We sell cleaning and disinfection equipment through dealers to hospitals, schools and arenas. Their staff now fog rooms by hand, and they ask for a self-driving robot that does it with nobody in the room.

1. It carries 16 litres of water-based disinfectant and fogs at 2 litres an hour or more. Staff can turn the rate down at the robot. Drops stay under 10 microns, so that they hang in the air.
2. The fog spreads to all sides over a circle of about 5 m, and leaves the robot at least 1.1 m above the floor.
3. It drives and fogs for 4.5 hours on one charge.
4. It charges by itself at our existing dock: 29.4 V, 8 A at most, through three sprung contacts 122, 149 and 176 mm above the floor (minus, sense, plus). It may arrive 50 mm off centre.
5. It is at most 600 mm wide and 1,500 mm high, turns on the spot, and weighs no more than 55 kg dry.
6. With a full tank it climbs 8 degree ramps and 15 mm door thresholds, and travels at 0.8 m/s between rooms. It stays put on the ramp if power fails.
7. It finds its way from a map, sees obstacles and stops when it touches something ahead. A stop button must work even if whatever switches the motors' power sticks.
8. Staff fill it from a canister no higher than 900 mm, can see the level, and lift the tank off without tools for cleaning. Leaks must run to the floor, never into the electrics.
9. For a dealer's van, the upper parts come off without tools and leave no more than 950 mm of height. Dealers change batteries and boards with hand tools.
10. We expect to sell about 1,000 a year. This is an upper-middle product: price matters, but a robot out of service costs us more.

---

**What the ramp and the room ask for**

Full, the robot weighs about 65 kg. On 8 degrees it pulls back with 65.4 × 9.81 × sin 8° = 89 N. Fogging must run for hours beside electronics, and the drops must be very fine. These three things settle most of the layout.

I start with the drops. A pump and nozzle at a few bar gives drops of tens of microns. An ultrasonic disc at 40 kHz is no better: the usual capillary-wave formula gives about 35 microns. At 1.7 MHz the same formula gives 3. Such a disc yields 650 ml/h for 26 W. Three make 1.95 l/h, just short, so I take four: 2.6 l/h for 104 W. They work under a shallow pool, and a knob on the front sets their output.

**Where 16 litres can stand**

A tank low in the chassis would be steadier. But the space between the bottom plate and the deck is 173 mm high, so 16 litres would need a 304 mm square. That is more than the 288 mm between the wheels' sliders, where the battery must go, and it would need a pump. I put the tank above the fog maker, so that it feeds by gravity. Its top is at 808 mm, low enough to fill from a canister. Inside, 16 litres stand about 150 mm deep around a central chimney.

The fog rises through that chimney and a 75 mm PVC tube to a head with four arms. The arms' mouths together have about 3,750 mm², close to the tube's 3,960, so the air keeps its speed. Their lower lips are 1,308 mm up. Tube and head are push fits and the tank stands on a step, so all three lift off by hand.

If the tank only rested there, a hand at the head would rock it with about 43 N when full and 6 N when empty, and it could fall on someone. So two M5 thumb screws, one in front and one behind, reach through the housing's wall into the tank's skirt. The whole robot tips before one of them carries more than about 170 N. On 5 × 2 mm of skirt that is 17 MPa, and ABS bears about 40. Five turns back free the tank, and the screws stay in the housing; staff must turn them in again after cleaning.

**Keeping two wheels on the floor**

A round body with two driven wheels on its middle line turns on the spot. It is 530 mm across the bumper. Five casters carry the ends. If the drive wheels were fixed to the plate, the foot of an 8 degree ramp would leave them hanging: with casters touching 172 mm ahead and 193 behind, the gap is 13 mm. So each wheel slides 15 mm up and down.

Two springs press each wheel down with 138 N, and its own 4 kg makes that about 180 N on the floor. Much more would lift the empty robot off its casters, which keep only 485 − 2 × 178 = 129 N. On the ramp the tyres need a grip of 89 / 356 = 0.25. At its foot, where the springs reach down 13 mm and press less, it is up to 89 / 264 = 0.34.

The tyre's middle is 48.5 mm outside the guides. Plain bushes 57 long would rub with some 50 N at a friction of 0.2, over a third of the springs' force. I use linear ball bushings on hardened 12 mm shafts, in milled aluminium sliders.

The wheels are bought hub motors with 170 mm tyres, without gears. The ramp takes 89 × 0.085 / 2 = 3.8 N m from each, against 5 rated and 12 peak. At 112 rpm they reach 1.0 m/s. A spring-applied brake of 6 N m in each hub holds the ramp when power goes.

**Frame and skins**

Four laser-cut steel plates, 5, 4, 3 and 4 mm thick, make the frame. At 1,000 a year they need no tooling, and the bottom one adds some 6 kg low down. Turned steel posts carry the middle deck. Above it the lidar needs an open slot all round, so only four aluminium profiles of 20 × 40 carry what is above it. The drain pipe and the main leads run in line with the rear two, and the camera leads pass just beside them.

The skins are moulded ABS, mostly 3 mm thick. They need grooves for the light bands, sunken screw wells and bosses, which formed sheet would need as added pieces. The lower shell is split into front and rear halves, each drawn straight out, with its screws facing the same way. The basin, hood and float are polypropylene, which stands up to disinfectant. The tank holds it too, but is bonded from several pieces, which polypropylene hardly allows, so it is ABS and has to be tested with the liquids in use.

**Liquid above electrics**

A float holds the pool's level by lifting a sprung poppet in the tank's floor; lift the tank off and the poppet shuts. The poppet needs about 0.8 N: 0.4 from the spring and 0.4 from the liquid on an 18.6 mm seat. The float's cup weighs about 0.24 N on an arm of 68 against 15 mm, which gives 1.1 N.

If the valve weeps, a standpipe takes the overflow 10 mm below every other opening of the basin that isn't sealed. It drains through a 32 mm pipe to below the bottom plate. Two rubber kerbs make a gutter of the top plate, which drains into the same pipe. The boards are to be varnished, which isn't in the model yet.

The sprayer housing could simply rest on dowels. But full, it has its centre about 248 mm above the plate and its foot's edge 128 mm out, so it would tip at 0.52 g. I clamp it with a screw on each of four stainless dowels, from inside.

**Power and stopping**

The dock's 29.4 V is the full charge of seven lithium-ion cells. Discs, blower, computer, sensors and lights take about 135 W; driving and losses bring it to 155. A 28 Ah pack holds 706 Wh, which is 4.55 hours when new but only 3.6 when aged to 80%. At 35 Ah an aged pack would just do, with 1% left for errors in the 155 W. So I take 40 Ah, or 1,008 Wh: 6.5 hours new, and 0.8 × 1,008 / 155 = 5.2 aged. Its 56 cells, 21 mm thick and 70 long, stand six abreast in a case of 150 × 230 × 80. Three nickel-plated copper strips, 134 wide and 20 high, meet the dock's contacts.

The stop button opens the drive relay. It also cuts the motor drivers' gate supply and the brake coils, so a welded relay can't keep the robot moving. The lidar, three cameras and a switch edge round the front half do the sensing. Motor leads have slack for the spring travel.

**Building and mending it**

The bottom plate comes first, with casters, wheels, guides and springs, then battery and boards. Next are the middle deck with lidar and cameras, the upper deck with the computer, and the top plate. The shells close round them. The housing is screwed down, and the basin, wired on the bench, goes in over two inline plugs and the knob's lead. Tank, tube and head follow by hand.

For service, a cover at the rear opens onto the main board. With the rear shell and one chock off, the battery slides out under its guard.

**Check against the brief**

- Tank of 16 litres: met. Fog rate: 2.6 l/h by the discs' rating, still to be measured. Drop size: 3 microns by formula, to be tested.
- Fog height: met, 1,308 mm at the lowest lip against 1,100. The 5 m circle: to be tested.
- Run time: met by the sum above, 6.5 h with a new pack and 5.2 h with one aged to 80%; to be tested. The aged pack still does if the draw is 15% above the 155 W.
- Dock: met on height, with the strips centred at 122, 149 and 176 mm, and on width, since the strips reach 67 mm to each side. At 50 mm off centre the round shell lies 5 mm further back, which the dock's sprung contacts must take up; to be tested.
- Size: met, 530 wide of 600 allowed and 1,340 high of 1,500. Dry mass: met, about 49 kg of 55.
- Ramp: met on torque and brakes, 3.8 N m a wheel against 5 rated and 6 braked; grip on wet floors is to be tested. Speed: met, 1.0 m/s against 0.8.
- Threshold of 15 mm: missed with a full tank. The nose caster's radius is 25 mm, so it needs 2.3 times its load as pull. With about 140 N on it that is 320 N, and the motors peak at 282. The casters need 80 mm wheels, which cut the pull to 1.25 × 140 = 175 N; the tyres' grip is to be tested, 0.49 for this and 0.69 for the drive wheels' own slow climb over the edge. The casters raise the whole chassis by some 30 mm, within the height limits, but their room to swivel and the places of drive wheels, strips and bumper must be worked out anew.
- Sensing: the navigation is to be tested. The four profiles hide two sectors of about 16 degrees and two of 11 from the lidar, the camera leads hide two more of about 2, and no camera looks to the rear. The robot backs off its dock, so how it sees low things behind it must be worked out. Stop on touch ahead: missed for things that don't reach down to the bumper, 33 to 49 mm up; a table's edge is left to the cameras. Switch pads must also cover the front from shell to head, with plugs that part by hand and openings for the lidar's slot, front camera, dock strips, knob, window and the tank's front screw. Touch at these openings is to be tested. Stop with a welded relay: met by the circuit.
- Filling height: met, 808 mm of 900. Tank off without tools: met. Level: met. The window ends at 770 mm, about 4 mm above the liquid of a full tank; ending at 748, it would hide the last 2 litres.
- Leaks: missed at one place. Overflow and spills drain to the floor, but a disc's seal that fails can drip on the fog board, which will have only its varnish. A tray under the disc clamp must lead such drips past the board to the housing's drain. The discs' leads hang where it would stand, so its shape and their ways have to be worked out together. The open lidar slot in the robot's own fog is to be tested.
- Transport height: met, 832 mm of 950. Service with hand tools: met for the battery; the boards' inner screws lie up to about 230 mm in from the edge, with 80 mm of headroom under the deck, so changing boards is to be tested.
- Price: not costed. The many large moulds weigh on it at this volume, so moulds and bought parts must be priced before release.
- Time out of service: not shown. The lives of discs, blower and battery, and the time to change each, have to be worked out.

Two weak spots remain. If staff forget to turn the tank's screws in again, a hand at the head can still rock it off onto someone. Spring plungers that snap in by themselves must replace the screws. And because the brakes set without power, a dead robot can't be rolled away. Each hub needs a brake release that works by hand.

**Thresholds still stop it**

The model that follows lacks six changes called for above: the 80 mm casters, the switch pads over the front, the tray over the fog board, the boards' varnish, the tank's spring plungers and the brake releases. All six hold up its release.

design.py (build123d, millimetres) builds the pieces and their assembly, and ends with product, the parts list, where each made piece names the folder of its shop programs. Its other words: bodies: what moves as one, the first standing still; joins: how the copies of a body hold; joints: a tree, each at 0 in the pose drawn; stops: copies that meet at the end of a range; followers: pushed along until they touch; rolls: how it runs on the floor; springs: their two ends; order: each copy with the way it comes from, and how far; show: about six seconds of the product at work; along: threaded on before the wire is fixed; limbs: a latch, tab or flap that bends as part of its piece; carries: the load of its use; yearly: how many are made in a year; spec: the ratings, loads, sizes and flows of such a product; drives: what moves each axis; tools: tool points with their payload; harnesses: wires and cables with their ends, holds and runs, cut to length. Part 1 of 3:

FILE: design.py
"""Self-driving disinfection robot: round differential-drive chassis, ultrasonic fogger, 16 litre tank, four-way head.

The front is -y. Covers and other one-off mouldings stand on the robot's upright axis at their true heights.
"""
from functools import cache
from math import cos, degrees, hypot, radians, sin, sqrt, tan

from build123d import *


ADD, CUT, KEEP = Mode.ADD, Mode.SUBTRACT, Mode.INTERSECT
WALL, THIN_WALL, DRAFT = 3, 2.5, 1
SLOPE = tan(radians(DRAFT))
CLEAR = {3: 3.4, 4: 4.5, 5: 5.5, 6: 6.6}
PITCH = {3: 0.5, 4: 0.7, 5: 0.8, 6: 1, 10: 1.5}
BOSS_D, PILOT_D = 7, 2.7  # for 3.5 thread-forming screws


def four(x, y):
    return [(x, y), (-x, y), (-x, -y), (x, -y)]


def pair(x, y):
    return [(x, y), (-x, y)]


def ring_of(r, count, first=0):
    return [(r * cos(radians(first + 360 * k / count)), r * sin(radians(first + 360 * k / count))) for k in range(count)]


def around(centres, offsets):
    return [(x + u, y + v) for x, y in centres for u, v in offsets]


# Chassis covers
BODY_R, BUMPER_R, BUMPER_Z = 259, 265, (33, 49)
SHELL_Z, RIM_R, SEAM_GAP = (36, 261), 228, 0.6
BAND_H, BAND_T, BAND_Z = 10, 2, (90, 356)
CAMERA_Z, BEZEL_D, LAMP_D, LAMPS = 216, 50, 3, ring_of(14, 8, 22.5)
STRIP_W, STRIP_H, STRIP_T, STRIP_Z = 134, 20, 0.8, (122, 149, 176)
TAB_W, TAB_L = 6.3, 18  # the strips' ends are 6.3 x 0.8 tabs to IEC 61210
WELL_D, WELL_BOSS_D = 8.5, 13
WELL_X, WELL_Y, WELL_Z = 222, 98, (130, 225)
SKIRT_WELLS, SKIRT_Z = [*pair(69, -238), *pair(172, -174)], 66
HATCH_W, HATCH_H, HATCH_T, HATCH_Z, HATCH_EDGE = 220, 100, 1, 175, 8
HATCH_SCREWS = [(degrees(u / BODY_R), HATCH_Z + v) for u, v in four(HATCH_W / 2 - HATCH_EDGE, HATCH_H / 2 - HATCH_EDGE)]
RING_Z, RING_BORE_R, RING_SCREWS = 307, 215, ring_of(229, 6)
SHOULDER_Z = BAND_Z[1] + BAND_H
SHOULDER_ROWS = [(SHOULDER_Z, 0), (385, 0.08), (404, 0.28), (423, 0.51), (442, 0.73), (461, 0.9), (480, 1)]  # height, share of the way from round to square
NOTCH_Z, NOTCH_W = 452, (238, 280)
SIDE_WELL_X, SIDE_WELL_Y = 189, 138
POD_W, POD_Y, POD_TOP, BUTTON_X, BUTTON_Z = 124, 240, 443, 28, 419
PANEL_HOLE = 22.3  # mounting hole to IEC 60947-5-1
KEY_Z, KEY_SEAT = 336, BODY_R - 1.2
KEY_D, KEY_FLATS, KEY_GRIP = 19, 16, 3.5  # the double-D cut-out of a 19 mm lock switch
BAND_LEAD_X, BAND_LEAD_Y = -30, 255  # where the upper band's lead passes the ring
BAND_SOCKET, BUMPER_SOCKET, SOCKET_HOLE = (100, 229, BAND_Z[0] + BAND_H / 2), (-110, 226, 44), (9, 6)  # x, depth of the mouth, z

# Sprayer and tank
CASE_W, CASE_D, CASE_ROUND, CASE_CHAMFER = 358, 330, 32, 14
CASE_Z, SEAM_Z, TANK_TOP = 440, 595, 808
WINDOW_W, WINDOW_H, WINDOW_Z = 21, 152, 694  # its top is 4 above the liquid of a full tank
# M5 thumb screws through the housing's wall into the tank's skirt; pad and insert: diameter, height
LOCK_X, LOCK_Z, LOCK_PAD, LOCK_INSERT, LOCK_L = 110, SEAM_Z - 15, (14, 3.5), (7, 6), 10
PANEL_W, PANEL_H, PANEL_T, KNOB_Z, KNOB_D, KNOB_H = 134, 93, 1.5, 533, 40, 20
KNOB_BORE, KNOB_SEAT = 5.8, (5, 17)
POT_HOLES = [(0, 7.2), (8, 3)]  # the potentiometer's bush and locating lug: x, diameter
LID_W, LID_Y, LID_R, LID_TOP, RIB_PITCH = 284, (-127, 148), 22, TANK_TOP - 5, 22
FILL_W, FILL_D, FILL_Y, FILL_LEDGE, NECK_H, NECK_LEAN = 120, 72, 100, 5, 14, 2.5
HINGE_Y, HINGE_Z, HINGE_X, HINGE_L, LUG_T, CATCH_W = 59, 4, (24, 27), 60, 2.6, 8  # HINGE_X: the lid's lugs, the panel's
INLET_W, INLET_H, GRILLE_Z, GRILLE_SCREWS = 138, 72, 526, pair(76, 0)
COLLAR_W, COLLAR_R, COLLAR_NECK, COLLAR_H = 104, 30, 86, 29
TUBE_D, TUBE_WALL, TUBE_L, TUBE_Z = 75, 2, 500, 770  # PVC pipe 75 to ISO 161-1
HEAD_Z, HEAD_TURN, HEAD_FLANGE_D, HEAD_FLANGE_H, HUB_H = 1253.5, 27, 100, 18, 60
ARM_W, ARM_H, ARM_L, ARM_RISE, ARM_ROOT = 46, 35, 100, 16, (80, 26)

# Frame
PLATE_R, PLATE_Z, PLATE_T = 245, 75, 5
DECK_R, DECK_Z, DECK_T = 242, 253, 4
UPPER_R, UPPER_Z, UPPER_T = 240, 319, 3
TOP_W, TOP_D, TOP_Z, TOP_T = 372, 340, 431, 4
FLOOR, DECK_TOP, UPPER_TOP, CHASSIS_TOP = PLATE_Z + PLATE_T, DECK_Z + DECK_T, UPPER_Z + UPPER_T, TOP_Z + TOP_T
POST_D, POST_L, POSTS, TAP_DEPTH = 16, DECK_Z - FLOOR, four(140, 150), 14
HANGER_D, HANGER_L, HANGERS = 12, TOP_Z - UPPER_TOP, four(135, 135)
COLUMN_L, COLUMNS, COLUMN_PORTS = TOP_Z - DECK_TOP, four(118, 70), pair(10, 0)
SHEET_T, BEND_R, CLINCH_HOLE, STANDOFF_D, STANDOFF_H = 1.5, 1.5, 5.4, 4.2, 8
BRACKET_W, BRACKET_DROP, BRACKET_HOLE, BRACKET_LEGS = 18, PLATE_Z - SKIRT_Z, 18, (26, 18)
SIDE_WELL_Z = TOP_Z - BRACKET_DROP
PILLAR_X, PILLAR_HEEL, PILLAR_FOOT, PILLAR_TOE, PILLAR_SCREW = (185, 231), 8, 22, 207, (196, 12)
PILLAR_SCREWS = four(PILLAR_SCREW[0], WELL_Y - SHEET_T + PILLAR_SCREW[1])
PILLAR_HOLES = [z - FLOOR - POST_L / 2 for z in WELL_Z]
GROMMET_HOLE, CAMERA_WAYS, TRUNK_WAYS = 24, pair(96, -12), pair(100, 32)

# Wheels and suspension
TRACK, WHEEL_D, TYRE_W = 415, 170, 44
AXLE_Z, AXLE_D, AXLE_FLATS, AXLE_END = WHEEL_D / 2, 16, 12, 140
GUIDE_X, GUIDE_Y, GUIDE_D, SPIGOT_D, SPIGOT_L, BUFFER_D, GUIDE_WASHER_T = 159, 40, 12, 9, 3, 18, 3
DROOP, BUMP, BUFFER_T = 15, 15, 4  # the foot and the crest of an 8 degree ramp take 13 each
BUSH_D, BUSH_L, BUSH_LIP_D = 21, 57, 14  # linear ball bushing LM12LUU, in an H7 bore
BLOCK_W, BLOCK_L, SLIDER_H, UPPER_BLOCK_H, GUIDE_PILOT = 30, 110, BUSH_L + 2, 16, 3
LUG_L, CAP_T, CAP_SCREW_Y, BLOCK_SCREW_Y, COUNTERBORE = 46, 8, 15, 16, (11, 7)
SLIDER_Z, BLOCK_Z = FLOOR + BUFFER_T + DROOP, DECK_Z - UPPER_BLOCK_H
SPRING_Z = SLIDER_Z + SLIDER_H
GUIDE_L, SLEEVE_Z = BLOCK_Z + GUIDE_PILOT - FLOOR, SPRING_Z + BUMP + BUFFER_T
GUIDES = four(GUIDE_X, GUIDE_Y)
# 1.8 N/mm and 69 N each: the casters keep about 129 N of the empty robot
WHEEL_SPRING = {"wire": 2.2, "outer": 24, "active_coils": 13, "free_length": 118, "fitted_length": BLOCK_Z - SPRING_Z}
CASTER_D, CASTER_TRAIL, CASTER_PLATE_T = 50, 18, 3
CASTERS, CASTER_W, CASTER_HOLES = [*pair(82, -140), *pair(82, 175)], 20, four(19, 19)  # fore and aft places
NOSE_CASTER, NOSE_W, NOSE_HOLES = (0, -190), 48, four(36, 19)

# Battery, boards and sensors
BATTERY_W, BATTERY_L, BATTERY_H, LINER_T, PAD_T, PAD_GAP = 150, 230, 80, 1, 3, 2
GUARD_W, GUARD_L, GUARD_H, GUARD_FLANGE = BATTERY_W + 1, BATTERY_L + 18, LINER_T + BATTERY_H + PAD_GAP, 20
GUARD_SCREWS = four(88, 75)
CHOCK_W, CHOCK_LEGS, CHOCK_Y, CHOCK_HOLE = 60, (22, 20), BATTERY_L / 2 + 0.5, (20, 13)
CHOCK_SCREWS = four(CHOCK_HOLE[0], CHOCK_Y + CHOCK_HOLE[1])
BOARD_T, BOARD_EDGE, BOARD_Z = 1.6, 5, FLOOR + GUARD_H + STANDOFF_H
MAIN_BOARD, MAIN_BOARD_AT = (140, 124), (0, 59)
DRIVER_BOARD, DRIVERS_AT = (66, 112), pair(37, -66)
LIDAR_D, LIDAR_AT, LIDAR_BASE_H, LIDAR_H, LIDAR_HOLES = 76, (0, -130), 20, 41, four(20, 20)
BEZEL_FACE, CAMERA_BACK, CAMERA_W, CAMERA_HOLES = BODY_R + 1.5, 229, 34, pair(12, 0)
CAMERA_LEGS, CAMERA_FEET, PLUG_WINDOW = (24, DECK_Z - CAMERA_Z + 15), pair(10, 15), (14, 21, 2)
COMPUTER, COMPUTER_AT, COMPUTER_HOLES = (150, 100, 46), (0, -135), four(82, 35)
WIFI, WIFI_AT, WIFI_HOLES = (50, 70, 20), (12, 95), pair(31, 0)
SPEAKER_AT, SPEAKER_HOLES = (-185, -5), [(0, 30), (0, -30)]
LEAD_HOLE, LEAD_HOLE_D, LEAD_COLLAR_H = (-36, -66), 30, 15
DRAIN, DRAIN_D, DRAIN_WALL, DRAIN_L = [(-140, 100)], 32, 1.6, 375  # PVC pipe 32 to ISO 161-1, in the lidar's shadow behind a column
KERB_W, KERB_H = 6, 4

# Inside the sprayer and tank
DOWEL_D, DOWEL_L, DOWEL_FLATS, DOWELS = 10, 18, 18, four(100, 100)
DOWEL_HOLE, DOWEL_WASHER_T = DOWEL_D + 1, 2  # the housing's floor is free to shrink and grow round the dowels
FOOT_W, FOOT_D, SPOUT_TIP = 320, 256, CHASSIS_TOP - 6
CASE_FLOOR, SKIRT_END, TANK_FLOOR = CASE_Z + WALL, SEAM_Z - 30, 615
REBATE, GLUE_GAP, BELT_Z = 1.8, 0.3, (SEAM_Z + 0.3, SEAM_Z + 12)
TANK_KEYS = pair(CASE_W / 2 - 7, 40)  # off the middle, so that the tank seats one way only
FLOOR_RIBS, FLOOR_RIB_T, FLOOR_RIB_END = {72: 26, 127: 17}, 2.2, 14  # distance from the middle: height
OUTLET_CORD, OUTLET_GLAND, COLLAR_LIP, CHIMNEY_D = 3, (TUBE_D + 4.2, 4.2), 2, TUBE_D + 6
CHIMNEY_TOP = LID_TOP + COLLAR_H - COLLAR_LIP - OUTLET_GLAND[1]
TAPE_D, TAPE_W, HEAD_SOCKET_D, TUBE_LEAD = TUBE_D + 3, 9, TUBE_D + 2.1, (0.8, 3)
FOAM_GAP = 0.7 * PAD_T
BASIN_Z, BASIN_TOP, TOWERS = 578, TANK_FLOOR - WALL - FOAM_GAP, [(142, 105), (-142, 45), *pair(142, -105)]
OVERFLOW_Z, DRY_Z = BASIN_Z + 2, BASIN_Z + 12  # every other opening of the basin lies at DRY_Z or above
STANDPIPE_D, STANDPIPE_BORE, STANDPIPE_Z, SPOUT_END, BAY_W, BAY_ROOT = 22, 16, 503, CASE_FLOOR + 3, 46, (-78, 52)
POOL_W, POOL_D, POOL_X, POOL_Z = 222, 144, 19, 515  # the liquid stands 30 under the brim, and stays in on 8 degrees
UNDER_BASIN, UNDER_POOL = BASIN_Z - THIN_WALL, POOL_Z - THIN_WALL
DISCS, DISC_D, DISC_T, DISC_RING_D, DISC_SEAT_H = four(22, 22), 25, 1.2, 31, 5
CLAMP_D, CLAMP_T, CLAMP_Z, CLAMP_SCREWS = 116, 3, UNDER_POOL - DISC_SEAT_H, ring_of(22, 4) + four(44, 22) + four(22, 44)
HOOD_R, HOOD_WINDOW_Z, HOOD_SCREWS = 68, 591, ring_of(82, 2, 90)
BLOWER_AT, BLOWER_MOUTH, BLOWER_EARS, BLOWER_Z = (20, 122), (30, 26), [(0, 22), (0, -22)], UNDER_BASIN - 2
LEVEL_AT, CLAMP_TIE = (-76, -55), (-68, 0)
VALVE_X, VALVE_Y, PIVOT_Y, PIVOT_Z, LEVER_TOP, FLOAT_SWING = 100, 50, 35, 586, 4, 15
FLOAT_RISE = 12  # past shut: the lever drops 2.7 clear of the poppet, for the sag and creep of the tank's floor
FLOAT_W, FLOAT_L, FLOAT_H, FLOAT_Y = 44, 58, 50, -68
VALVE_SEAT_D, VALVE_SEAT_Z, VALVE_SEAL_D, VALVE_SEAL_T, VALVE_LIP_BEND = 18.6, TANK_FLOOR + 1, 22, 2, 0.2
VALVE_D, VALVE_FLANGE_Z, VALVE_SCREWS, SEAL_CORD = 24, TANK_FLOOR - 9, pair(18, 0), 2
STEM_D, STEM_NECK_D, STEM_WASHER_T, STEM_SCREW_HEAD = 5.6, 4.2, 0.8, 2.4
VALVE_SPRING = {"wire": 0.45, "outer": 7, "active_coils": 11, "free_length": 17, "fitted_length": 13.5}
SINK_L, SINK_H, SINK_D, SINK_Y, SINK_TOP, SINK_SCREWS = 120, 102, 26.5, -4, BASIN_Z - 12, pair(52, 3) + pair(52, 20)
SINK_Z, SINK_FLANGE, FINS, FIN_PITCH = SINK_TOP - SINK_H, 5, 11, 5.5
EYE_D, EYE_DROP = 48, 52  # the blower's inlet, under its flange
FIN_MIDDLE = BLOWER_Z - EYE_DROP - SINK_Z
FOG_BOARD, FOG_BOARD_AT, FOG_BOARD_Z, FOG_HOLES = (150, 90), (0, 82), SINK_Z - BOARD_T, around([(0, SINK_Y)], SINK_SCREWS)
TRANSISTOR_X, THERMOSTAT_X, TAB_HOLE_Z = (-39, -13, 13, 39), 0, 18.5


def board_holes(size):
    return four(size[0] / 2 - BOARD_EDGE, size[1] / 2 - BOARD_EDGE)


STANDOFFS = around([MAIN_BOARD_AT], board_holes(MAIN_BOARD)) + around(DRIVERS_AT, board_holes(DRIVER_BOARD))


# Planes on the drafted walls: x across, y up the wall, z outward
def wall_plane(z, side=-1):
    lean = SLOPE if z > SEAM_Z else -SLOPE
    return Plane((0, side * (CASE_D / 2 - abs(z - SEAM_Z) * SLOPE), z), x_dir=(-side, 0, 0), z_dir=(0, side, lean))


KNOB_PLANE, WINDOW_PLANE, GRILLE_PLANE = wall_plane(KNOB_Z), wall_plane(WINDOW_Z), wall_plane(GRILLE_Z, 1)
LOCK_PLANES = [wall_plane(LOCK_Z), wall_plane(LOCK_Z, 1)]
KEY_PLANE = Plane((0, KEY_SEAT, KEY_Z), x_dir=(-1, 0, 0), z_dir=(0, 1, -SLOPE))
ARM_PLANE = Plane((ARM_ROOT[0], 0, ARM_ROOT[1]), x_dir=(0, 1, 0), z_dir=(cos(radians(ARM_RISE)), 0, sin(radians(ARM_RISE))))
ARM_PLANES = [Plane(Rot(0, 0, 90 * k) * ARM_PLANE.location) for k in range(4)]
CENTRE = [(0, 0)]


# Features: each adds to, or cuts from, the part that is being built
def prism(sketch, z0, z1, mode=ADD, at=CENTRE, on=Plane.XY, taper=0):
    """The sketch, extruded from z0 to z1 above a plane at each place; a taper narrows it toward z1."""
    faces = [face for x, y in at for face in (on * Pos(x, y, z0) * sketch).faces()]
    extrude(faces, abs(z1 - z0), dir=on.z_dir * (1 if z1 > z0 else -1), taper=taper, mode=mode)


def lofted(rows, mode=ADD, at=CENTRE, on=Plane.XY):
    """Straight flanks through rows of (sketch, height)."""
    for x, y in at:
        loft([(on * Pos(x, y, z) * sketch).face() for sketch, z in rows], ruled=True, mode=mode)


def outline(points, rounds=()):
    """A polygon; rounds: (corner's index, radius)."""
    with BuildSketch() as sketch:
        turn = sum(a[0] * b[1] - a[1] * b[0] for a, b in zip(points, [*points[1:], points[0]]))
        Polygon(*(points if turn > 0 else points[::-1]), align=None)
        for k, r in rounds:
            fillet(sketch.vertices().sort_by_distance((*points[k], 0))[0], r)
    return sketch.sketch


def rect(w, h, r=0):
    with BuildSketch() as sketch:
        RectangleRounded(w, h, r) if r else Rectangle(w, h)
    return sketch.sketch


def oblong(length, width, turn=0):
    with BuildSketch() as sketch:
        SlotOverall(length, width, rotation=turn)
    return sketch.sketch


def double_d(d, flats):
    with BuildSketch() as sketch:
        Circle(d / 2)
        Rectangle(flats, 2 * d, mode=KEEP)
    return sketch.sketch


def octagon(w, d, corner, r):
    x, y = w / 2, d / 2
    half = [(x, corner - y), (x, y - corner), (x - corner, y), (corner - x, y)]
    return outline(half + [(-u, -v) for u, v in half], [(k, r) for k in range(8)])


def block(w, d, z0, z1, mode=ADD, at=CENTRE, on=Plane.XY, r=0, draft=0):
    """A rectangular pad or pocket, w x d at z0; draft narrows it toward z1."""
    less = abs(z1 - z0) * tan(radians(draft))
    if draft:
        lofted([(rect(w, d, r), z0), (rect(w - 2 * less, d - 2 * less, r and r - less), z1)], mode, at, on)
    else:
        prism(rect(w, d, r), z0, z1, mode, at, on)


def rod(d, z0, z1, mode=ADD, at=CENTRE, on=Plane.XY, draft=0):
    """A round boss or hole, d across at z0; draft narrows it toward z1."""
    h, way = abs(z1 - z0), on.z_dir * (1 if z1 > z0 else -1)
    starts = [Plane(on.from_local_coords((x, y, z0)), x_dir=on.x_dir, z_dir=way) for x, y in at]
    add([Solid.make_cone(d / 2, d / 2 - h * tan(radians(draft)), h, p) if draft else Solid.make_cylinder(d / 2, h, p) for p in starts], mode=mode)


def turned(points, mode=ADD, rounds=(), at=CENTRE, arc=(0, 360)):
    """A profile of (radius, height), revolved about the upright through each place."""
    for x, y in at:
        face = (Pos(x, y) * Rot(0, 0, arc[0]) * (Plane.XZ * outline(points, rounds))).face()
        revolve(face, Axis((x, y, 0), (0, 0, 1)), arc[1] - arc[0], mode=mode)


def sleeve(bore, d, z0, z1, mode=ADD, at=CENTRE):
    turned([(bore / 2, z0), (d / 2, z0), (d / 2, z1), (bore / 2, z1)], mode, at=at)


def hexagon(across, z0, z1, mode=ADD):
    prism(outline(ring_of(across / sqrt(3), 6)), z0, z1, mode)


# ---------------------------------------------------------------- Chassis covers
def shell_half(wells):
    """Half of the lower shell, toward -y, with the light band's groove and screw wells at (x, depth of the seat, z)."""
    (low, top), band, inner = SHELL_Z, BAND_Z[0], BODY_R - WALL
    with BuildPart() as part:
        for x, y, z in wells:
            rod(WELL_BOSS_D, y, y + 45, at=[(x, z)], on=Plane.XZ, draft=-DRAFT)
        rod(2 * BODY_R - WALL, low, top, KEEP)
        turned([(BODY_R, low), (BODY_R, band - 0.4), (BODY_R - BAND_T, band - 0.1), (BODY_R - BAND_T, band + BAND_H + 0.1), (BODY_R, band + BAND_H + 0.4),
                (BODY_R, top), (RIM_R, top + 3), (RIM_R, top + 3 - WALL), (inner, top + 0.3 - WALL), (inner, band + BAND_H + 4),
                (inner - BAND_T, band + BAND_H + 1), (inner - BAND_T, band - 1), (inner, band - 4), (inner, low)], rounds=[(5, 7), (8, 4)], arc=(180, 360))
        block(3 * BODY_R, SEAM_GAP, 0, RING_Z, CUT)
        rod(BEZEL_D + 0.6, -BUMPER_R, BUMPER_R, CUT, [(0, CAMERA_Z)], Plane.YZ)
        block(*SOCKET_HOLE, 215, BUMPER_R, CUT, [BAND_SOCKET[::2]], Plane.XZ, r=1, draft=-0.6)
        for x, y, z in wells:
            rod(WELL_D, y + WALL, y + 50, CUT, [(x, z)], Plane.XZ, -DRAFT)
            rod(CLEAR[4], y - 1, y + WALL + 1, CUT, [(x, z)], Plane.XZ)
    return part.part


PILLAR_WELLS = [(s * WELL_X, WELL_Y, z) for s in (1, -1) for z in WELL_Z]
FRONT_WELLS = PILLAR_WELLS + [(x, -y, SKIRT_Z) for x, y in SKIRT_WELLS]


def make_front_shell():
    with BuildPart() as part:
        add(shell_half(FRONT_WELLS))
        rod(BEZEL_D + 0.6, RIM_R, BUMPER_R, CUT, [(0, CAMERA_Z)], Plane.XZ)
        block(2.6, TAB_W + 0.5, RIM_R, BUMPER_R, CUT, [p for z in STRIP_Z for p in pair(STRIP_W / 2 + 0.6, z)], Plane.XZ)
        block(*SOCKET_HOLE, 215, BUMPER_R, CUT, [BUMPER_SOCKET[::2]], Plane.XZ, r=1, draft=-0.6)
    return part.part


def make_rear_shell(drilled=True):
    """Drawn toward -y like the front one, and fitted turned round."""
    with BuildPart() as part:
        add(shell_half(PILLAR_WELLS))
        for angle, z in HATCH_SCREWS:  # pads for the service cover's inserts
            turned([(BODY_R - 2, z - 8), (BODY_R - 2, z + 8), (BODY_R - 4.5, z + 5), (BODY_R - 4.5, z - 5)], arc=(268.5 + angle, 271.5 + angle))
        block(HATCH_W - 44, HATCH_H - 16, RIM_R, BUMPER_R, CUT, [(0, HATCH_Z)], Plane.XZ, r=8)
        for angle, z in HATCH_SCREWS if drilled else []:
            rod(4, BODY_R - 6, BUMPER_R, CUT, [(0, z)], Plane.XZ.rotated((0, 0, angle)))
    return part.part


def make_upper_ring():
    band, bore = BAND_Z[1], BODY_R - 2 * BAND_T
    with BuildPart() as part:
        turned([(RING_BORE_R, RING_Z), (BODY_R - 0.9, RING_Z), (BODY_R, band), (BODY_R - BAND_T, band), (BODY_R - BAND_T - 0.1, SHOULDER_Z),
                (bore + 0.5, SHOULDER_Z), (bore - 0.5, RING_Z + WALL), (RING_BORE_R, RING_Z + WALL)], rounds=[(1, 6), (6, 3)])
        rod(BOSS_D, UPPER_Z, RING_Z + 1, at=RING_SCREWS, draft=-DRAFT)
        rod(PILOT_D, UPPER_Z, RING_Z + 1.4, CUT, RING_SCREWS)
        prism(outline([(-15, -27), (15, -27), (14, 14), (-14, 14)]), -KEY_GRIP, -2.5, on=KEY_PLANE)  # flat seat of the key switch's nut
        block(32, 32, 0, 5, CUT, on=KEY_PLANE, r=12)
        block(7, 16, band + 1.5, SHOULDER_Z, CUT, [(BAND_LEAD_X, bore)], draft=-3)
        prism(double_d(KEY_D + 0.2, KEY_FLATS + 0.2), -6, 1, CUT, on=KEY_PLANE)
    return part.part


@cache
def shoulder_body(inset):
    """The blend from the round base to the square sprayer, with its switch pod and front notch; inset: so far under the skin."""
    rim = octagon(CASE_W + 2 * WALL, CASE_D + 2 * WALL, CASE_CHAMFER, 16).wire()
    quarter = [0, 10, 20, 28, 33, 36.5, 39, 41.5, 44, 46.5, 49, 52, 56, 62, 70, 80]
    half = quarter + [90] + [180 - a for a in quarter[:0:-1]]
    ways = [Vector(1, 0).rotate(Axis.Z, a + b) for b in (0, 180) for a in half]
    reach = [rim.distance_to_with_closest_points(Edge.make_line((0, 0), way * BODY_R))[1].length for way in ways]
    past = 1 if inset else 0
    sections = []
    for k, (z, share) in enumerate(SHOULDER_ROWS):
        (z0, s0), (z1, s1) = SHOULDER_ROWS[max(k - 1, 0)], SHOULDER_ROWS[min(k + 1, len(SHOULDER_ROWS) - 1)]
        rate = (s1 - s0) / (z1 - z0) * (0 < share < 1)
        z += past * ((share == 1) - (share == 0))
        points = [way * (BODY_R - share * (BODY_R - r) - inset * hypot(1, rate * (BODY_R - r))) + Vector(0, 0, z) for way, r in zip(ways, reach)]
        sections.append(Face(Wire([Edge.make_spline(points, periodic=True, parameters=[a + b for b in (0, 180) for a in half] + [360])])))
    top = SHOULDER_ROWS[-1][0]
    with BuildPart() as pod:
        block(POD_W - 2 * inset, 2 * (POD_Y - 180 - inset), 385, POD_TOP - inset, at=[(0, 180)], r=12 - inset, draft=DRAFT)
        fillet(pod.edges().group_by(Axis.Z)[-1], 7 - inset)
    with BuildPart() as part:
        loft(sections)
        add(pod.part)
        low, high = NOTCH_W[0] / 2 + inset / 2, NOTCH_W[1] / 2 + 1.25 * inset
        prism(outline([(-low, NOTCH_Z - inset), (low, NOTCH_Z - inset), (high, top + 2), (-high, top + 2)], [(0, 14 + inset), (1, 14 + inset)]),
              CASE_D / 2 - 12, BODY_R, CUT, on=Plane.XZ)
    return part.part


SIDE_PLANES = [Plane.YZ, Plane.YZ.rotated((0, 0, 180))]
POD_PLANE = Plane((0, POD_Y - (BUTTON_Z - 385) * SLOPE, BUTTON_Z), x_dir=(-1, 0, 0), z_dir=(0, 1, SLOPE))


def make_shoulder():
    with BuildPart() as pads:  # seats of the side screws
        block(30, WELL_BOSS_D, SIDE_WELL_Z - 6.5, 470, at=four(SIDE_WELL_X + 15.22, SIDE_WELL_Y), draft=-DRAFT)
        add(shoulder_body(WALL / 2), mode=KEEP)
    with BuildPart() as part:
        add(shoulder_body(0))
        add(shoulder_body(WALL), mode=CUT)
        add(pads.part)
        prism(octagon(CASE_W - 1.5, CASE_D - 1.5, CASE_CHAMFER, 16), NOTCH_Z - 8, 490, CUT)
        for side in SIDE_PLANES:
            rod(WELL_D, SIDE_WELL_X + WALL, SIDE_WELL_X + 30, CUT, pair(SIDE_WELL_Y, SIDE_WELL_Z), side, -DRAFT)
            rod(CLEAR[4], SIDE_WELL_X - 1, SIDE_WELL_X + 4, CUT, pair(SIDE_WELL_Y, SIDE_WELL_Z), side)
        rod(PANEL_HOLE, -6, 1, CUT, pair(BUTTON_X, 0), POD_PLANE)
    return part.part


def make_service_cover():
    half = degrees(HATCH_W / 2 / BODY_R)
    with BuildPart() as part:
        turned([(BODY_R, -HATCH_H / 2), (BODY_R + HATCH_T, -HATCH_H / 2), (BODY_R + HATCH_T, HATCH_H / 2), (BODY_R, HATCH_H / 2)], arc=(270 - half, 270 + half))
        fillet(part.edges().group_by(SortBy.LENGTH)[0], 5)
        for angle, z in HATCH_SCREWS:
            rod(CLEAR[3], BODY_R - 1, BUMPER_R, CUT, [(0, z - HATCH_Z)], Plane.XZ.rotated((0, 0, angle)))
    return part.part


STRIP_ARC, STRIP_FLAT = degrees(STRIP_W / (2 * BODY_R + STRIP_T)), 1


def make_charging_strip():
    with BuildSketch() as section:
        with BuildLine():
            ends = []
            for depth in (0, STRIP_T):
                face = CenterArc((0, 0), BODY_R + depth, 270, STRIP_ARC)
                flat = PolarLine(face @ 1, STRIP_FLAT, STRIP_ARC)
                bend = JernArc(flat @ 1, flat % 1, STRIP_T + depth, 90 - STRIP_ARC)
                ends.append((face @ 0, PolarLine(bend @ 1, TAB_L, 90) @ 1))
            for inner, outer in zip(*ends):
                Line(inner, outer)
        make_face()
        mirror(about=Plane.YZ)
    with BuildPart() as part:
        turned([(BODY_R, -STRIP_H / 2), (BODY_R + STRIP_T, -STRIP_H / 2), (BODY_R + STRIP_T, STRIP_H / 2), (BODY_R, STRIP_H / 2)], arc=(270 - STRIP_ARC, 270 + STRIP_ARC))
        prism(section.sketch, -TAB_W / 2, TAB_W / 2)
    return part.part


def make_bezel():
    """Its face is z = 0; the sleeve behind is bonded on the camera's lens barrel."""
    r = BEZEL_D / 2
    with BuildPart() as part:
        turned([(7.12, -10), (8.8, -10), (9, -4.6), (r - 6, -3), (r - 5, -2), (r - 2.2, -2), (r - 2, -7), (r, -7), (r - 0.2, 0), (r - 5, 0), (r - 6, -1),
                (9, -2.6), (7.05, -4)], rounds=[(8, 1.2)])
        rod(LAMP_D + 0.4, -6, 0, CUT, LAMPS)
    return part.part


# ---------------------------------------------------------------- Sprayer housing and tank
@cache
def casing(end, inset):
    """The sprayer's or the tank's outside, from the seam to its end; inset: so far under the skin."""
    with BuildPart() as part:
        prism(rect(CASE_W - 2 * inset, CASE_D - 2 * inset), SEAM_Z, SEAM_Z + abs(end - SEAM_Z) - inset, taper=DRAFT)
        fillet([e for e in part.edges().filter_by(Axis.X) if abs(e.center().Z - SEAM_Z) > 1], CASE_ROUND - inset)
        sides = part.faces().sort_by(Axis.X)
        chamfer([e for f in (sides[0], sides[-1]) for e in f.edges() if abs(e.center().Z - SEAM_Z) > 1], CASE_CHAMFER - 0.6 * inset)
    return part.part if end > SEAM_Z else part.part.rotate(Axis((0, 0, SEAM_Z), (1, 0, 0)), 180)


def rim(inset):
    """The outline at the seam, so far under the skin."""
    return octagon(CASE_W - 2 * inset, CASE_D - 2 * inset, CASE_CHAMFER - 0.6 * inset, 2)


def make_sprayer_housing():
    with BuildPart() as part:
        add(casing(CASE_Z, 0))
        add(casing(CASE_Z, WALL), mode=CUT)
        lofted([(rim(WALL + 0.5), SEAM_Z - 2.4), (rim(WALL - 0.7), SEAM_Z)], CUT)
        # A foot rib takes the walls' load to the top plate and sheds drips; its notches lead them to the drain
        block(FOOT_W, FOOT_D, CASE_Z, CHASSIS_TOP, r=12, draft=DRAFT)
        block(FOOT_W - 4.4, FOOT_D - 4.4, CASE_Z, CHASSIS_TOP, CUT, r=9.8, draft=-DRAFT)
        block(20, 20, CHASSIS_TOP, CHASSIS_TOP + 2.5, CUT, four(FOOT_W / 2, DRAIN[0][1]) + four(60, FOOT_D / 2), draft=3)
        # Hollow towers that carry the basin
        turned([(0, CASE_Z + 1), (16, CASE_Z + 1), (12, UNDER_BASIN), (0, UNDER_BASIN)], at=TOWERS)
        turned([(0, CASE_Z), (13.5, CASE_Z), (9.6, UNDER_BASIN - 2.5), (3.7, UNDER_BASIN - 2.5), (3.5, UNDER_BASIN - 11), (0, UNDER_BASIN - 11)], CUT, at=TOWERS)
        rod(PILOT_D, UNDER_BASIN, UNDER_BASIN - 9, CUT, TOWERS)
        rod(DOWEL_HOLE, CASE_Z, CASE_FLOOR, CUT, DOWELS)
        # The floor drains by a spout, and the leads leave over a collar
        rod(DRAIN_D - 5.5, CASE_Z, SPOUT_TIP, at=DRAIN, draft=DRAFT)
        rod(DRAIN_D - 10, CASE_FLOOR, SPOUT_TIP, CUT, DRAIN, draft=DRAFT)
        rod(5.4, CASE_Z, SPOUT_TIP, draft=DRAFT)  # the sprue's stub, over the hand hole
        rod(LEAD_HOLE_D + 4.5, CASE_FLOOR, CASE_FLOOR + LEAD_COLLAR_H, at=[LEAD_HOLE], draft=DRAFT)
        rod(LEAD_HOLE_D, CASE_Z, CASE_FLOOR + LEAD_COLLAR_H, CUT, [LEAD_HOLE], draft=DRAFT)
        block(PANEL_W + 5, PANEL_H + 5, -0.4, 1, CUT, on=KNOB_PLANE, r=7.5)
        block(PANEL_W + 1, PANEL_H + 1, -1, 1, CUT, on=KNOB_PLANE, r=5.5)
        for x, d in POT_HOLES:
            rod(d, -5, 0, CUT, [(x, 0)], KNOB_PLANE)
        block(INLET_W, INLET_H, -5, 1, CUT, on=GRILLE_PLANE, r=4)
        prism(outline([(-5, -65), (5, -65), (4, 6), (-4, 6)]), -WALL - 1.4, -WALL + 0.5, at=GRILLE_SCREWS, on=GRILLE_PLANE)
        rod(4, -5, 1, CUT, GRILLE_SCREWS, GRILLE_PLANE)
        for plane in LOCK_PLANES:  # pads for the inserts of the tank's screws
            rod(LOCK_PAD[0], -1, LOCK_PAD[1], at=[(LOCK_X, 0)], on=plane, draft=DRAFT)
            rod(LOCK_INSERT[0], -5, LOCK_PAD[1] + 1, CUT, [(LOCK_X, 0)], plane)
    return part.part


def make_inlet_grille():
    with BuildPart() as part:
        block(INLET_W + 28, INLET_H + 12, 0, 2, r=6, draft=3)
        block(INLET_W - 0.6, INLET_H - 0.6, 0, -7, r=4, draft=DRAFT)
        block(INLET_W - 4, INLET_H - 4, 0, -7, CUT, r=2.3, draft=-DRAFT)
        prism(oblong(38, 3), 0, 2, CUT, [(43 * i, 6 * j) for i in (-1, 0, 1) for j in range(-5, 6)])
        rod(CLEAR[3], 0, 2, CUT, GRILLE_SCREWS)
    return part.part


def make_air_filter():
    with BuildPart() as part:
        block(INLET_W - 2, INLET_H - 2, 0, 6, r=3)
    return part.part


def panel_outline(grow, rear=LID_Y[1]):
    x, front = LID_W / 2 + grow, LID_Y[0] - grow
    return outline([(-x, front), (x, front), (x, rear + grow), (-x, rear + grow)], [(0, LID_R + grow), (1, LID_R + grow), (2, 3), (3, 3)])


def make_tank_shell():
    """The top panel lies sunk between its rims and runs out at the rear."""
    seat = LID_TOP - THIN_WALL
    with BuildPart() as well:
        lofted([(panel_outline(2.7, CASE_D), seat - THIN_WALL), (panel_outline(3.3, CASE_D), TANK_TOP)])
        add(casing(TANK_TOP, WALL / 2), mode=KEEP)
    with BuildPart() as part:
        add(casing(TANK_TOP, 0))
        add(casing(TANK_TOP, WALL), mode=CUT)
        add(well.part)
        lofted([(panel_outline(0.4, CASE_D), seat), (panel_outline(0.9, CASE_D), TANK_TOP + 1)], CUT)
        prism(panel_outline(-6), seat - 5, TANK_TOP, CUT)
        lofted([(rim(REBATE), SEAM_Z), (rim(REBATE + 0.2), BELT_Z[1])], CUT)  # the floor stops on this rebate's step
        prism(oblong(WINDOW_H + 0.2, WINDOW_W + 0.2, 90), -5, 1, CUT, on=WINDOW_PLANE)
    return part.part


def make_level_window():
    with BuildPart() as part:
        prism(oblong(WINDOW_H, WINDOW_W, 90), -WALL, 0)
        prism(oblong(WINDOW_H + 5, WINDOW_W + 12, 90), -WALL - 2, -WALL)  # bonding flange
        prism(oblong(WINDOW_H - 4, WINDOW_W - 4, 90), -WALL - 2, -2, CUT, taper=3)
    return part.part


def diamond_grooves(clip):
    """Grooves in concentric diamonds, as far as they lie in the sketch clip."""
    with BuildSketch() as sketch:
        for k in range(12, 2, -1):
            RegularPolygon(k * RIB_PITCH + 1.5, 4)
            RegularPolygon(k * RIB_PITCH - 1.5, 4, mode=CUT)
        add(clip, mode=KEEP)
    return sketch.sketch


FILL = [(0, FILL_Y)]
LEDGE_Z, CATCH_Y, CATCH_BEND = -THIN_WALL - FOAM_GAP, FILL_D / 2 - FILL_LEDGE - NECK_LEAN, 5.5


def filler(grow, mode):
    """The lid's recess and the funnel under it; grow: so far into their walls"""
    w, d = FILL_W + 2 * grow, FILL_D + 2 * grow
    block(w + 0.6, d + 0.6, LEDGE_Z - grow, -grow, mode, FILL, r=6.3 + grow, draft=-DRAFT)
    lofted([(rect(w - 2 * inset, d - 2 * inset, 4 + grow), z) for inset, z in ((FILL_LEDGE, LEDGE_Z), (FILL_LEDGE + NECK_LEAN, -NECK_H))], mode, FILL)


def make_top_panel(drilled=True):
    with BuildSketch() as field:
        add(panel_outline(-13))
        RectangleRounded(COLLAR_W + 2, COLLAR_W + 2, COLLAR_R, mode=CUT)
    with BuildSketch() as grooves:
        add(panel_outline(-8))
        add(panel_outline(-10.5), mode=CUT)
        add(diamond_grooves(field.sketch))
        with Locations(*FILL):
            Rectangle(FILL_W + 6, FILL_D + 22, mode=CUT)
    with BuildPart() as part:
        prism(panel_outline(0), -THIN_WALL, 0)
        prism(grooves.sketch, -0.7, 0, CUT)
        filler(2.3, ADD)
        filler(0, CUT)
        rod(TUBE_D + 8, -3, 0, CUT)
        block(LUG_T, 8, 0, HINGE_Z + 4, at=pair(HINGE_X[1], HINGE_Y), draft=0.6)
        if drilled:
            rod(PIN_D - 0.1, -HINGE_L / 2, HINGE_L / 2, CUT, [(HINGE_Y, HINGE_Z)], Plane.YZ)
    return part.part


def make_filling_lid(drilled=True):
    """A hinged flap with a splash skirt, a finger tab, and a catch that snaps under the funnel and lets go at about 10 N on the tab"""
    rear, hinge = FILL_D / 2, HINGE_Y - FILL_Y
    lug = outline([(hinge - 3.5, 0.5), (-rear, 0.5), (-rear, -1), (8 - rear, -1), (1 - rear, HINGE_Z + 3.5), (hinge - 3.5, HINGE_Z + 3.5)], [(0, 3.4), (5, 3.4)])
    catch = [(-1.9, THIN_WALL), (-0.3, THIN_WALL), (-0.3, NECK_H - 0.5), (0.7, NECK_H + 1.3), (0.7, NECK_H + 1.5), (-0.7, NECK_H + 4), (-1.7, NECK_H + 4)]
    with BuildPart() as part:
        block(FILL_W, FILL_D, -THIN_WALL, 0, r=6)
        prism(Pos(0, -FILL_Y) * diamond_grooves(Pos(0, FILL_Y) * rect(FILL_W - 6, FILL_D - 20)), -0.7, 0, CUT)
        block(FILL_W - 20, FILL_D - 24, -THIN_WALL, -8, r=4, draft=DRAFT)
        block(FILL_W - 23.2, FILL_D - 27.2, -THIN_WALL, -8, CUT, r=2.4, draft=-DRAFT)
        prism(outline([(CATCH_Y + y, -depth) for y, depth in catch]), -CATCH_W / 2, CATCH_W / 2, on=Plane.YZ)
        prism(outline([(rear - 3, 0), (rear, 0), (rear, 0.4), (rear + 24, 2), (rear + 24, 4.2), (rear - 1, 2.6)]), -18, 18, on=Plane.YZ)
        for x in (HINGE_X[0], -HINGE_X[0]):
            prism(lug, x - LUG_T / 2, x + LUG_T / 2, on=Plane.YZ)
        rod(2, -THIN_WALL, 0, CUT, [(0, 18 - rear)])  # vent
        if drilled:
            rod(PIN_D + 0.2, -HINGE_L / 2, HINGE_L / 2, CUT, [(hinge, HINGE_Z)], Plane.YZ)
    return part.part


def make_lid_seal():
    with BuildPart() as part:
        block(FILL_W - 1, FILL_D - 1, 0, PAD_T, r=6)
        block(FILL_W - 2 * FILL_LEDGE + 1, FILL_D - 2 * FILL_LEDGE + 1, 0, PAD_T, CUT, r=4)
    return part.part


def collar_body(inset):
    w, r, neck = COLLAR_W - 2 * inset, COLLAR_R - inset, COLLAR_NECK - 2 * inset
    with BuildPart() as part:
        lofted([(rect(w, w, r), 0), (rect(w - 0.6, w - 0.6, r), 9), (rect(neck, neck, neck / 2 - 1), COLLAR_H)])
    return part.part


def make_collar():
    with BuildPart() as hollow:
        add(collar_body(THIN_WALL))
        block(COLLAR_W, COLLAR_W, 0, CHIMNEY_TOP - LID_TOP, KEEP)
        rod(CHIMNEY_D + 3, COLLAR_H - 12, COLLAR_H, CUT, draft=-DRAFT)
    with BuildPart() as part:
        add(collar_body(0))
        add(hollow.part, mode=CUT)
        rod(CHIMNEY_D + 0.1, CHIMNEY_TOP - LID_TOP, 10, CUT, draft=-DRAFT)  # bonded on the chimney, over the outlet's seal
        rod(OUTLET_GLAND[0], COLLAR_H - COLLAR_LIP, 10, CUT, draft=-DRAFT)
        rod(TUBE_D + 1, 0, COLLAR_H, CUT)
    return part.part


def make_knob_panel():
    with BuildPart() as part:
        block(PANEL_W, PANEL_H, 0, PANEL_T, r=5)
        rod(22, 0, PANEL_T, CUT)
    return part.part


def make_knob(drilled=True):
    r = KNOB_D / 2
    with BuildPart() as part:
        turned([(0, KNOB_H), (r - 1, KNOB_H), (r, 0), (r - 2, 0), (r - 2.9, KNOB_H - 2), (0, KNOB_H - 2)], rounds=[(1, 3), (4, 1.2)])
        rod(9.4, KNOB_SEAT[0], KNOB_H - 1, draft=-DRAFT)
        rod(5.2, KNOB_SEAT[0], KNOB_H - 2, CUT, draft=DRAFT)
        if drilled:
            rod(KNOB_BORE, *KNOB_SEAT, CUT)  # for the 6 mm split shaft with 18 teeth
        block(1.2, 9, KNOB_H - 0.5, KNOB_H, CUT, [(0, 10)])
    return part.part


# ---------------------------------------------------------------- Tube and head
def make_mist_tube():
    r, (less, lead) = TUBE_D / 2, TUBE_LEAD  # 15 degree lead-ins
    with BuildPart() as part:
        turned([(r - TUBE_WALL, 0), (r - less, 0), (r, lead), (r, TUBE_L - lead), (r - less, TUBE_L), (r - TUBE_WALL, TUBE_L)])
    return part.part


def cross(width, reach, r):
    h = width / 2
    arm = [Vector(reach, -h), Vector(reach, h), Vector(h, h)]
    return outline([tuple(p.rotate(Axis.Z, 90 * k))[:2] for k in range(4) for p in arm], [(3 * k + 2, r) for k in range(4)])


def funnel(lift, mode):
    """All that lies above the four sloping floors of the hub, raised by lift."""
    floor = lambda r: ARM_ROOT[1] + (r - ARM_ROOT[0]) * tan(radians(ARM_RISE)) + lift
    lofted([(rect(20, 20), floor(10)), (rect(200, 200), floor(100)), (rect(200, 200), HUB_H + 10)], mode)


def trim_to_arms():
    for plane in ARM_PLANES:
        block(2 * ARM_W, 3 * ARM_H, 0, 40, CUT, on=plane)


HUB_SEAT = TUBE_Z + TUBE_L - HEAD_Z


def make_head_hub():
    r, flange = HEAD_SOCKET_D / 2, HEAD_FLANGE_D / 2
    with BuildPart() as ducts:
        lofted([(cross(ARM_W - 4.8, 95, 22.4), HUB_SEAT + 2), (cross(ARM_W - 3.8, 95, 21.9), HUB_H + 1)])
        funnel(2, KEEP)
    with BuildPart() as part:
        lofted([(cross(ARM_W + 1, 90, 19.5), HUB_SEAT - 1), (cross(ARM_W, 90, 20), HUB_H)])
        funnel(0, KEEP)
        trim_to_arms()
        turned([(0, HEAD_FLANGE_H), (flange, HEAD_FLANGE_H), (flange - 0.3, 0), (flange - 2.1, 0), (flange - 2.4, HUB_SEAT - 1.3), (r + 2.2, HUB_SEAT - 1.3), (r + 1.9, 0), (0, 0)])
        add(ducts.part, mode=CUT)
        turned([(0, 0), (r + 0.8, 0), (r + 0.07, 2.5), (r - 0.07, HUB_SEAT - 3), (r - 0.9, HUB_SEAT), (r - 3.5, HUB_SEAT), (r - 3.5, HUB_SEAT + 3), (0, HUB_SEAT + 3)], CUT)
    return part.part


def make_head_cap():
    with BuildPart() as part:
        prism(cross(ARM_W, 90, 20), HUB_H, HUB_H + 2)
        trim_to_arms()
        prism(cross(ARM_W - 4.1, 52, 22), HUB_H - 2, HUB_H)  # locating lip
        prism(cross(ARM_W - 7, 50.5, 23.5), HUB_H - 2, HUB_H, CUT)
    return part.part


def make_head_arm():
    with BuildPart() as part:
        block(ARM_W, ARM_H, 0, ARM_L, r=3, draft=0.55)
        block(ARM_W - 4.8, ARM_H - 4, 0, -10, r=1.5, draft=0.55)  # spigot
        block(ARM_W - 7.6, ARM_H - 7, -10, ARM_L, CUT, r=1.6, draft=0.55)
    return part.part


# ---------------------------------------------------------------- Frame
def turn_points(points, angle):
    return [tuple(Vector(p).rotate(Axis.Z, angle))[:2] for p in points]


SKIRT_SCREWS = around(SKIRT_WELLS, [(0, BRACKET_HOLE)])
SIDE_SCREWS = four(SIDE_WELL_X - BRACKET_HOLE, SIDE_WELL_Y)
CASTER_SCREWS = around(CASTERS, CASTER_HOLES) + around([NOSE_CASTER], NOSE_HOLES)
CAMERA_TURNS = (0, 90, -90)
CAMERA_SCREWS = [p for a in CAMERA_TURNS for p in turn_points(around([(0, -CAMERA_BACK)], CAMERA_FEET), a)]
COLUMN_SCREWS, BLOCK_SCREWS = around(COLUMNS, COLUMN_PORTS), four(GUIDE_X, BLOCK_SCREW_Y)
UNIT_SCREWS = around([COMPUTER_AT], COMPUTER_HOLES) + around([WIFI_AT], WIFI_HOLES) + around([SPEAKER_AT], SPEAKER_HOLES)
PLATE_TAPS = {5: CASTER_SCREWS, 4: SKIRT_SCREWS + GUARD_SCREWS + CHOCK_SCREWS}
DECK_TAPS, UPPER_TAPS, TOP_TAPS = {4: CAMERA_SCREWS}, {3: UNIT_SCREWS}, {4: SIDE_SCREWS}


def pierce(thickness, *holes):
    """Through holes: each argument maps diameters to places."""
    for group in holes:
        for d, places in group.items():
            rod(d, 0, thickness, CUT, places)

def make_bottom_plate():
    well, lug, lead = WHEEL_D / 2 + 6, LUG_L / 2 + 3, 14
    side = [(PLATE_R + 5, well), (GUIDE_X + 20, well), (GUIDE_X + 20, lug), (GUIDE_X - 22, lug), (GUIDE_X - 22, lead), (104, lead)]
    with BuildPart() as part:
        rod(2 * PLATE_R, 0, PLATE_T)
        for s in (1, -1):
            prism(outline([(s * x, y) for x, y in side] + [(s * x, -y) for x, y in side[::-1]], [(k, 4) for k in range(1, 11)]), 0, PLATE_T, CUT)
        prism(oblong(70, 18, 90), 0, PLATE_T, CUT, [(BUMPER_SOCKET[0], 25 - PLATE_R)])
        pierce(PLATE_T, PLATE_TAPS, {CLEAR[6]: POSTS, SPIGOT_D: GUIDES, CLEAR[4]: PILLAR_SCREWS, DRAIN_D + 1: DRAIN})
    return part.part


def make_middle_deck():
    with BuildPart() as part:
        rod(2 * DECK_R, 0, DECK_T)
        pierce(DECK_T, DECK_TAPS, {CLEAR[6]: POSTS + BLOCK_SCREWS, CLEAR[5]: COLUMN_SCREWS, CLEAR[4]: PILLAR_SCREWS, 3.6: around([LIDAR_AT], LIDAR_HOLES),
                                   GROMMET_HOLE: CAMERA_WAYS + TRUNK_WAYS, DRAIN_D + 1: DRAIN})
    return part.part


def make_upper_deck():
    with BuildPart() as part:
        rod(2 * UPPER_R, 0, UPPER_T)
        block(41, 21, 0, UPPER_T, CUT, COLUMNS, r=1.5)
        pierce(UPPER_T, UPPER_TAPS, {CLEAR[5]: HANGERS, 4: RING_SCREWS + around([SPEAKER_AT], CENTRE + ring_of(8, 6) + ring_of(16, 12)), GROMMET_HOLE: CAMERA_WAYS + TRUNK_WAYS, DRAIN_D + 1: DRAIN})
    return part.part


def make_top_plate():
    with BuildPart() as part:
        prism(octagon(TOP_W, TOP_D, 28, 8), 0, TOP_T)
        block(110, 150, 0, TOP_T, CUT, [(0, -10)], r=20)  # hand hole, through which the sprayer's leads are drawn out
        pierce(TOP_T, TOP_TAPS, {CLEAR[5]: COLUMN_SCREWS + HANGERS, DOWEL_D + 0.5: DOWELS, DRAIN_D + 0.4: DRAIN})
    return part.part


def make_drain_pipe():
    with BuildPart() as part:
        sleeve(DRAIN_D - 2 * DRAIN_WALL, DRAIN_D, 0, DRAIN_L)
    return part.part


def tapped(size, z, way, at=CENTRE, depth=TAP_DEPTH):
    """Blind tapped holes from the face at z, with the drill's run-out and point."""
    core, drilled = (size - PITCH[size]) / 2, depth + 3 * PITCH[size]
    turned([(r, z + way * h) for r, h in [(0, 0), (size / 2, 0), (size / 2, depth), (core, depth), (core, drilled), (0, drilled + 0.6 * core)]], CUT, at=at)


def spacer(d, length, size):
    with BuildPart() as part:
        rod(d, 0, length)
        chamfer(part.edges().filter_by(GeomType.CIRCLE), 0.5)
        tapped(size, 0, 1)
        tapped(size, length, -1)
    return part.part


def make_post():
    return spacer(POST_D, POST_L, 6)


def make_hanger():
    return spacer(HANGER_D, HANGER_L, 5)


def column_section():
    """Slotted profile 20 x 40 with 6 mm slots: its outline and its middle void."""
    slot = [(-3.1, 0), (-3.1, 1.8), (-5.5, 1.8), (-5.5, 3.2), (-2.7, 6), (2.7, 6), (5.5, 3.2), (5.5, 1.8), (3.1, 1.8), (3.1, 0)]
    half = [(-19.3, -10), *[(x + u, v - 10) for x in (-10, 10) for u, v in slot], (19.3, -10), (20, -9.3), *[(20 - v, u) for u, v in slot], (20, 9.3)]
    void = [(2.7, -8.2), (2.7, -6), (6, -2.7), (6, 2.7), (2.7, 6), (2.7, 8.2)]
    return [side + [(-x, -y) for x, y in side] for side in (half, void)]


def make_column():
    outside, void = column_section()
    with BuildPart() as part:
        prism(outline(outside), 0, COLUMN_L)
        prism(outline(void), 0, COLUMN_L, CUT)
        rod(5 - PITCH[5], 0, COLUMN_L, CUT, COLUMN_PORTS)
        rod(5, 0, TAP_DEPTH, CUT, COLUMN_PORTS)
        rod(5, COLUMN_L, COLUMN_L - TAP_DEPTH, CUT, COLUMN_PORTS)
    return part.part


def angle_section(legs):
    """A bent angle in the YZ plane: its outer corner at the origin, one leg toward +y, the other down."""
    (a, b), t = legs, SHEET_T
    return outline([(0, 0), (0, -b), (t, -b), (t, -t), (a, -t), (a, 0)], [(0, BEND_R + t), (3, BEND_R)])


def make_cover_bracket():
    with BuildPart() as part:
        prism(angle_section(BRACKET_LEGS), -BRACKET_W / 2, BRACKET_W / 2, on=Plane.YZ)
        rod(CLEAR[4], 0, -SHEET_T, CUT, [(0, BRACKET_HOLE)])
        rod(CLINCH_HOLE, 0, -SHEET_T, CUT, [(0, -BRACKET_DROP)], Plane.XZ)
    return part.part


def make_camera_bracket():
    lens = [(0, CAMERA_Z - DECK_Z)]
    with BuildPart() as part:
        prism(angle_section(CAMERA_LEGS), -CAMERA_W / 2, CAMERA_W / 2, on=Plane.YZ)
        rod(CLEAR[4], 0, -SHEET_T, CUT, CAMERA_FEET)
        rod(CLEAR[3], 0, -SHEET_T, CUT, around(lens, CAMERA_HOLES), Plane.XZ)
        prism(rect(*PLUG_WINDOW), 0, -SHEET_T, CUT, lens, Plane.XZ)
    return part.part


def make_shell_pillar():
    h, t, (x0, x1) = POST_L / 2, SHEET_T, (x - WELL_X for x in PILLAR_X)
    with BuildPart() as part:
        prism(outline([(0, h), (0, -h), (PILLAR_FOOT, -h), (PILLAR_FOOT, t - h), (t, t - h), (t, h - t), (PILLAR_FOOT, h - t), (PILLAR_FOOT, h)],
                      [(0, BEND_R + t), (1, BEND_R + t), (4, BEND_R), (5, BEND_R)]), x0, x1, on=Plane.YZ)
        prism(outline([(x1, PILLAR_HEEL), (x1, PILLAR_FOOT), (PILLAR_TOE - WELL_X, PILLAR_FOOT)]), -h, h, CUT)
        rod(CLINCH_HOLE, -h, h, CUT, [(PILLAR_SCREW[0] - WELL_X, PILLAR_SCREW[1])])
        rod(CLINCH_HOLE, 0, -t, CUT, [(0, s * z) for z in PILLAR_HOLES for s in (1, -1)], Plane.XZ)  # it fits either way up
    return part.part


def make_battery_guard():
    x, t, h = GUARD_W / 2, SHEET_T, GUARD_H
    side = [(x, h), (x, 0), (x + t + GUARD_FLANGE, 0), (x + t + GUARD_FLANGE, t), (x + t, t), (x + t, h + t)]
    radii = [(0, BEND_R), (1, BEND_R + t), (4, BEND_R), (5, BEND_R + t)]
    with BuildPart() as part:
        prism(outline(side + [(-u, v) for u, v in side[::-1]], radii + [(11 - k, r) for k, r in radii]), -GUARD_L / 2, GUARD_L / 2, on=Plane.XZ)
        rod(CLEAR[4], 0, t, CUT, GUARD_SCREWS)
        rod(STANDOFF_D, h, h + t, CUT, STANDOFFS)
    return part.part


def make_battery_chock():
    """With the rear shell and the rear chock off, the pack slides out from under its guard."""
    with BuildPart() as part:
        prism(angle_section(CHOCK_LEGS), -CHOCK_W / 2, CHOCK_W / 2, on=Plane.YZ)
        rod(CLEAR[4], 0, -SHEET_T, CUT, pair(*CHOCK_HOLE))
    return part.part


def make_battery_liner():
    with BuildPart() as part:
        block(BATTERY_W, BATTERY_L, 0, LINER_T, r=5)
    return part.part


def make_battery_pad():
    with BuildPart() as part:
        block(40, BATTERY_L - 30, 0, PAD_T, r=5)
    return part.part


# ---------------------------------------------------------------- Suspension
def along_y(y):
    return [(0, y), (0, -y)]


LUG_Z, AXLE_SLOT = 0.2 - AXLE_FLATS / 2, AXLE_D + 0.1  # the cap bears on the axle's flat before it meets the lug


def make_slider():
    """Its origin is on the wheel's axis."""
    low, top = SLIDER_Z - AXLE_Z, SPRING_Z - AXLE_Z
    with BuildPart() as part:
        block(BLOCK_W, BLOCK_L, low, top)
        block(BLOCK_W, LUG_L, LUG_Z, low)
        block(BLOCK_W, AXLE_SLOT, LUG_Z, AXLE_FLATS / 2, CUT)
        r = BUSH_D / 2
        turned([(0, low), (r, low), (r, low + BUSH_L), (BUSH_LIP_D / 2, low + BUSH_L), (BUSH_LIP_D / 2, top), (0, top)], CUT, at=along_y(GUIDE_Y))
        rod(BUSH_D + 1, low, low + 1, CUT, along_y(GUIDE_Y), draft=45)
        tapped(5, LUG_Z, 1, along_y(CAP_SCREW_Y))
    return part.part


def make_axle_cap():
    with BuildPart() as part:
        block(BLOCK_W, LUG_L + 1, 0, CAP_T, r=3)
        pierce(CAP_T, {5.8: along_y(CAP_SCREW_Y)})
    return part.part


def make_upper_block():
    with BuildPart() as part:
        block(BLOCK_W, BLOCK_L, 0, UPPER_BLOCK_H)
        pierce(UPPER_BLOCK_H, {CLEAR[6]: along_y(GUIDE_Y), 6: along_y(BLOCK_SCREW_Y)})
        rod(GUIDE_D + 0.3, 0, GUIDE_PILOT, CUT, along_y(GUIDE_Y))
        rod(COUNTERBORE[0], UPPER_BLOCK_H, UPPER_BLOCK_H - COUNTERBORE[1], CUT, along_y(GUIDE_Y))
    return part.part


SPIGOT_TURNED_D = SPIGOT_D - 0.03


def make_guide():
    """Hardened and ground shafting, 12 h6; its spigot stands in a reamed hole of the bottom plate."""
    r, foot = GUIDE_D / 2, SPIGOT_TURNED_D / 2
    with BuildPart() as part:
        turned([(0, -SPIGOT_L), (foot - 0.4, -SPIGOT_L), (foot, 0.4 - SPIGOT_L), (foot, 0), (r - 0.3, 0), (r, 0.3), (r, GUIDE_L - 0.5), (r - 0.5, GUIDE_L), (0, GUIDE_L)])
        tapped(6, -SPIGOT_L, 1)
        tapped(6, GUIDE_L, -1)
    return part.part
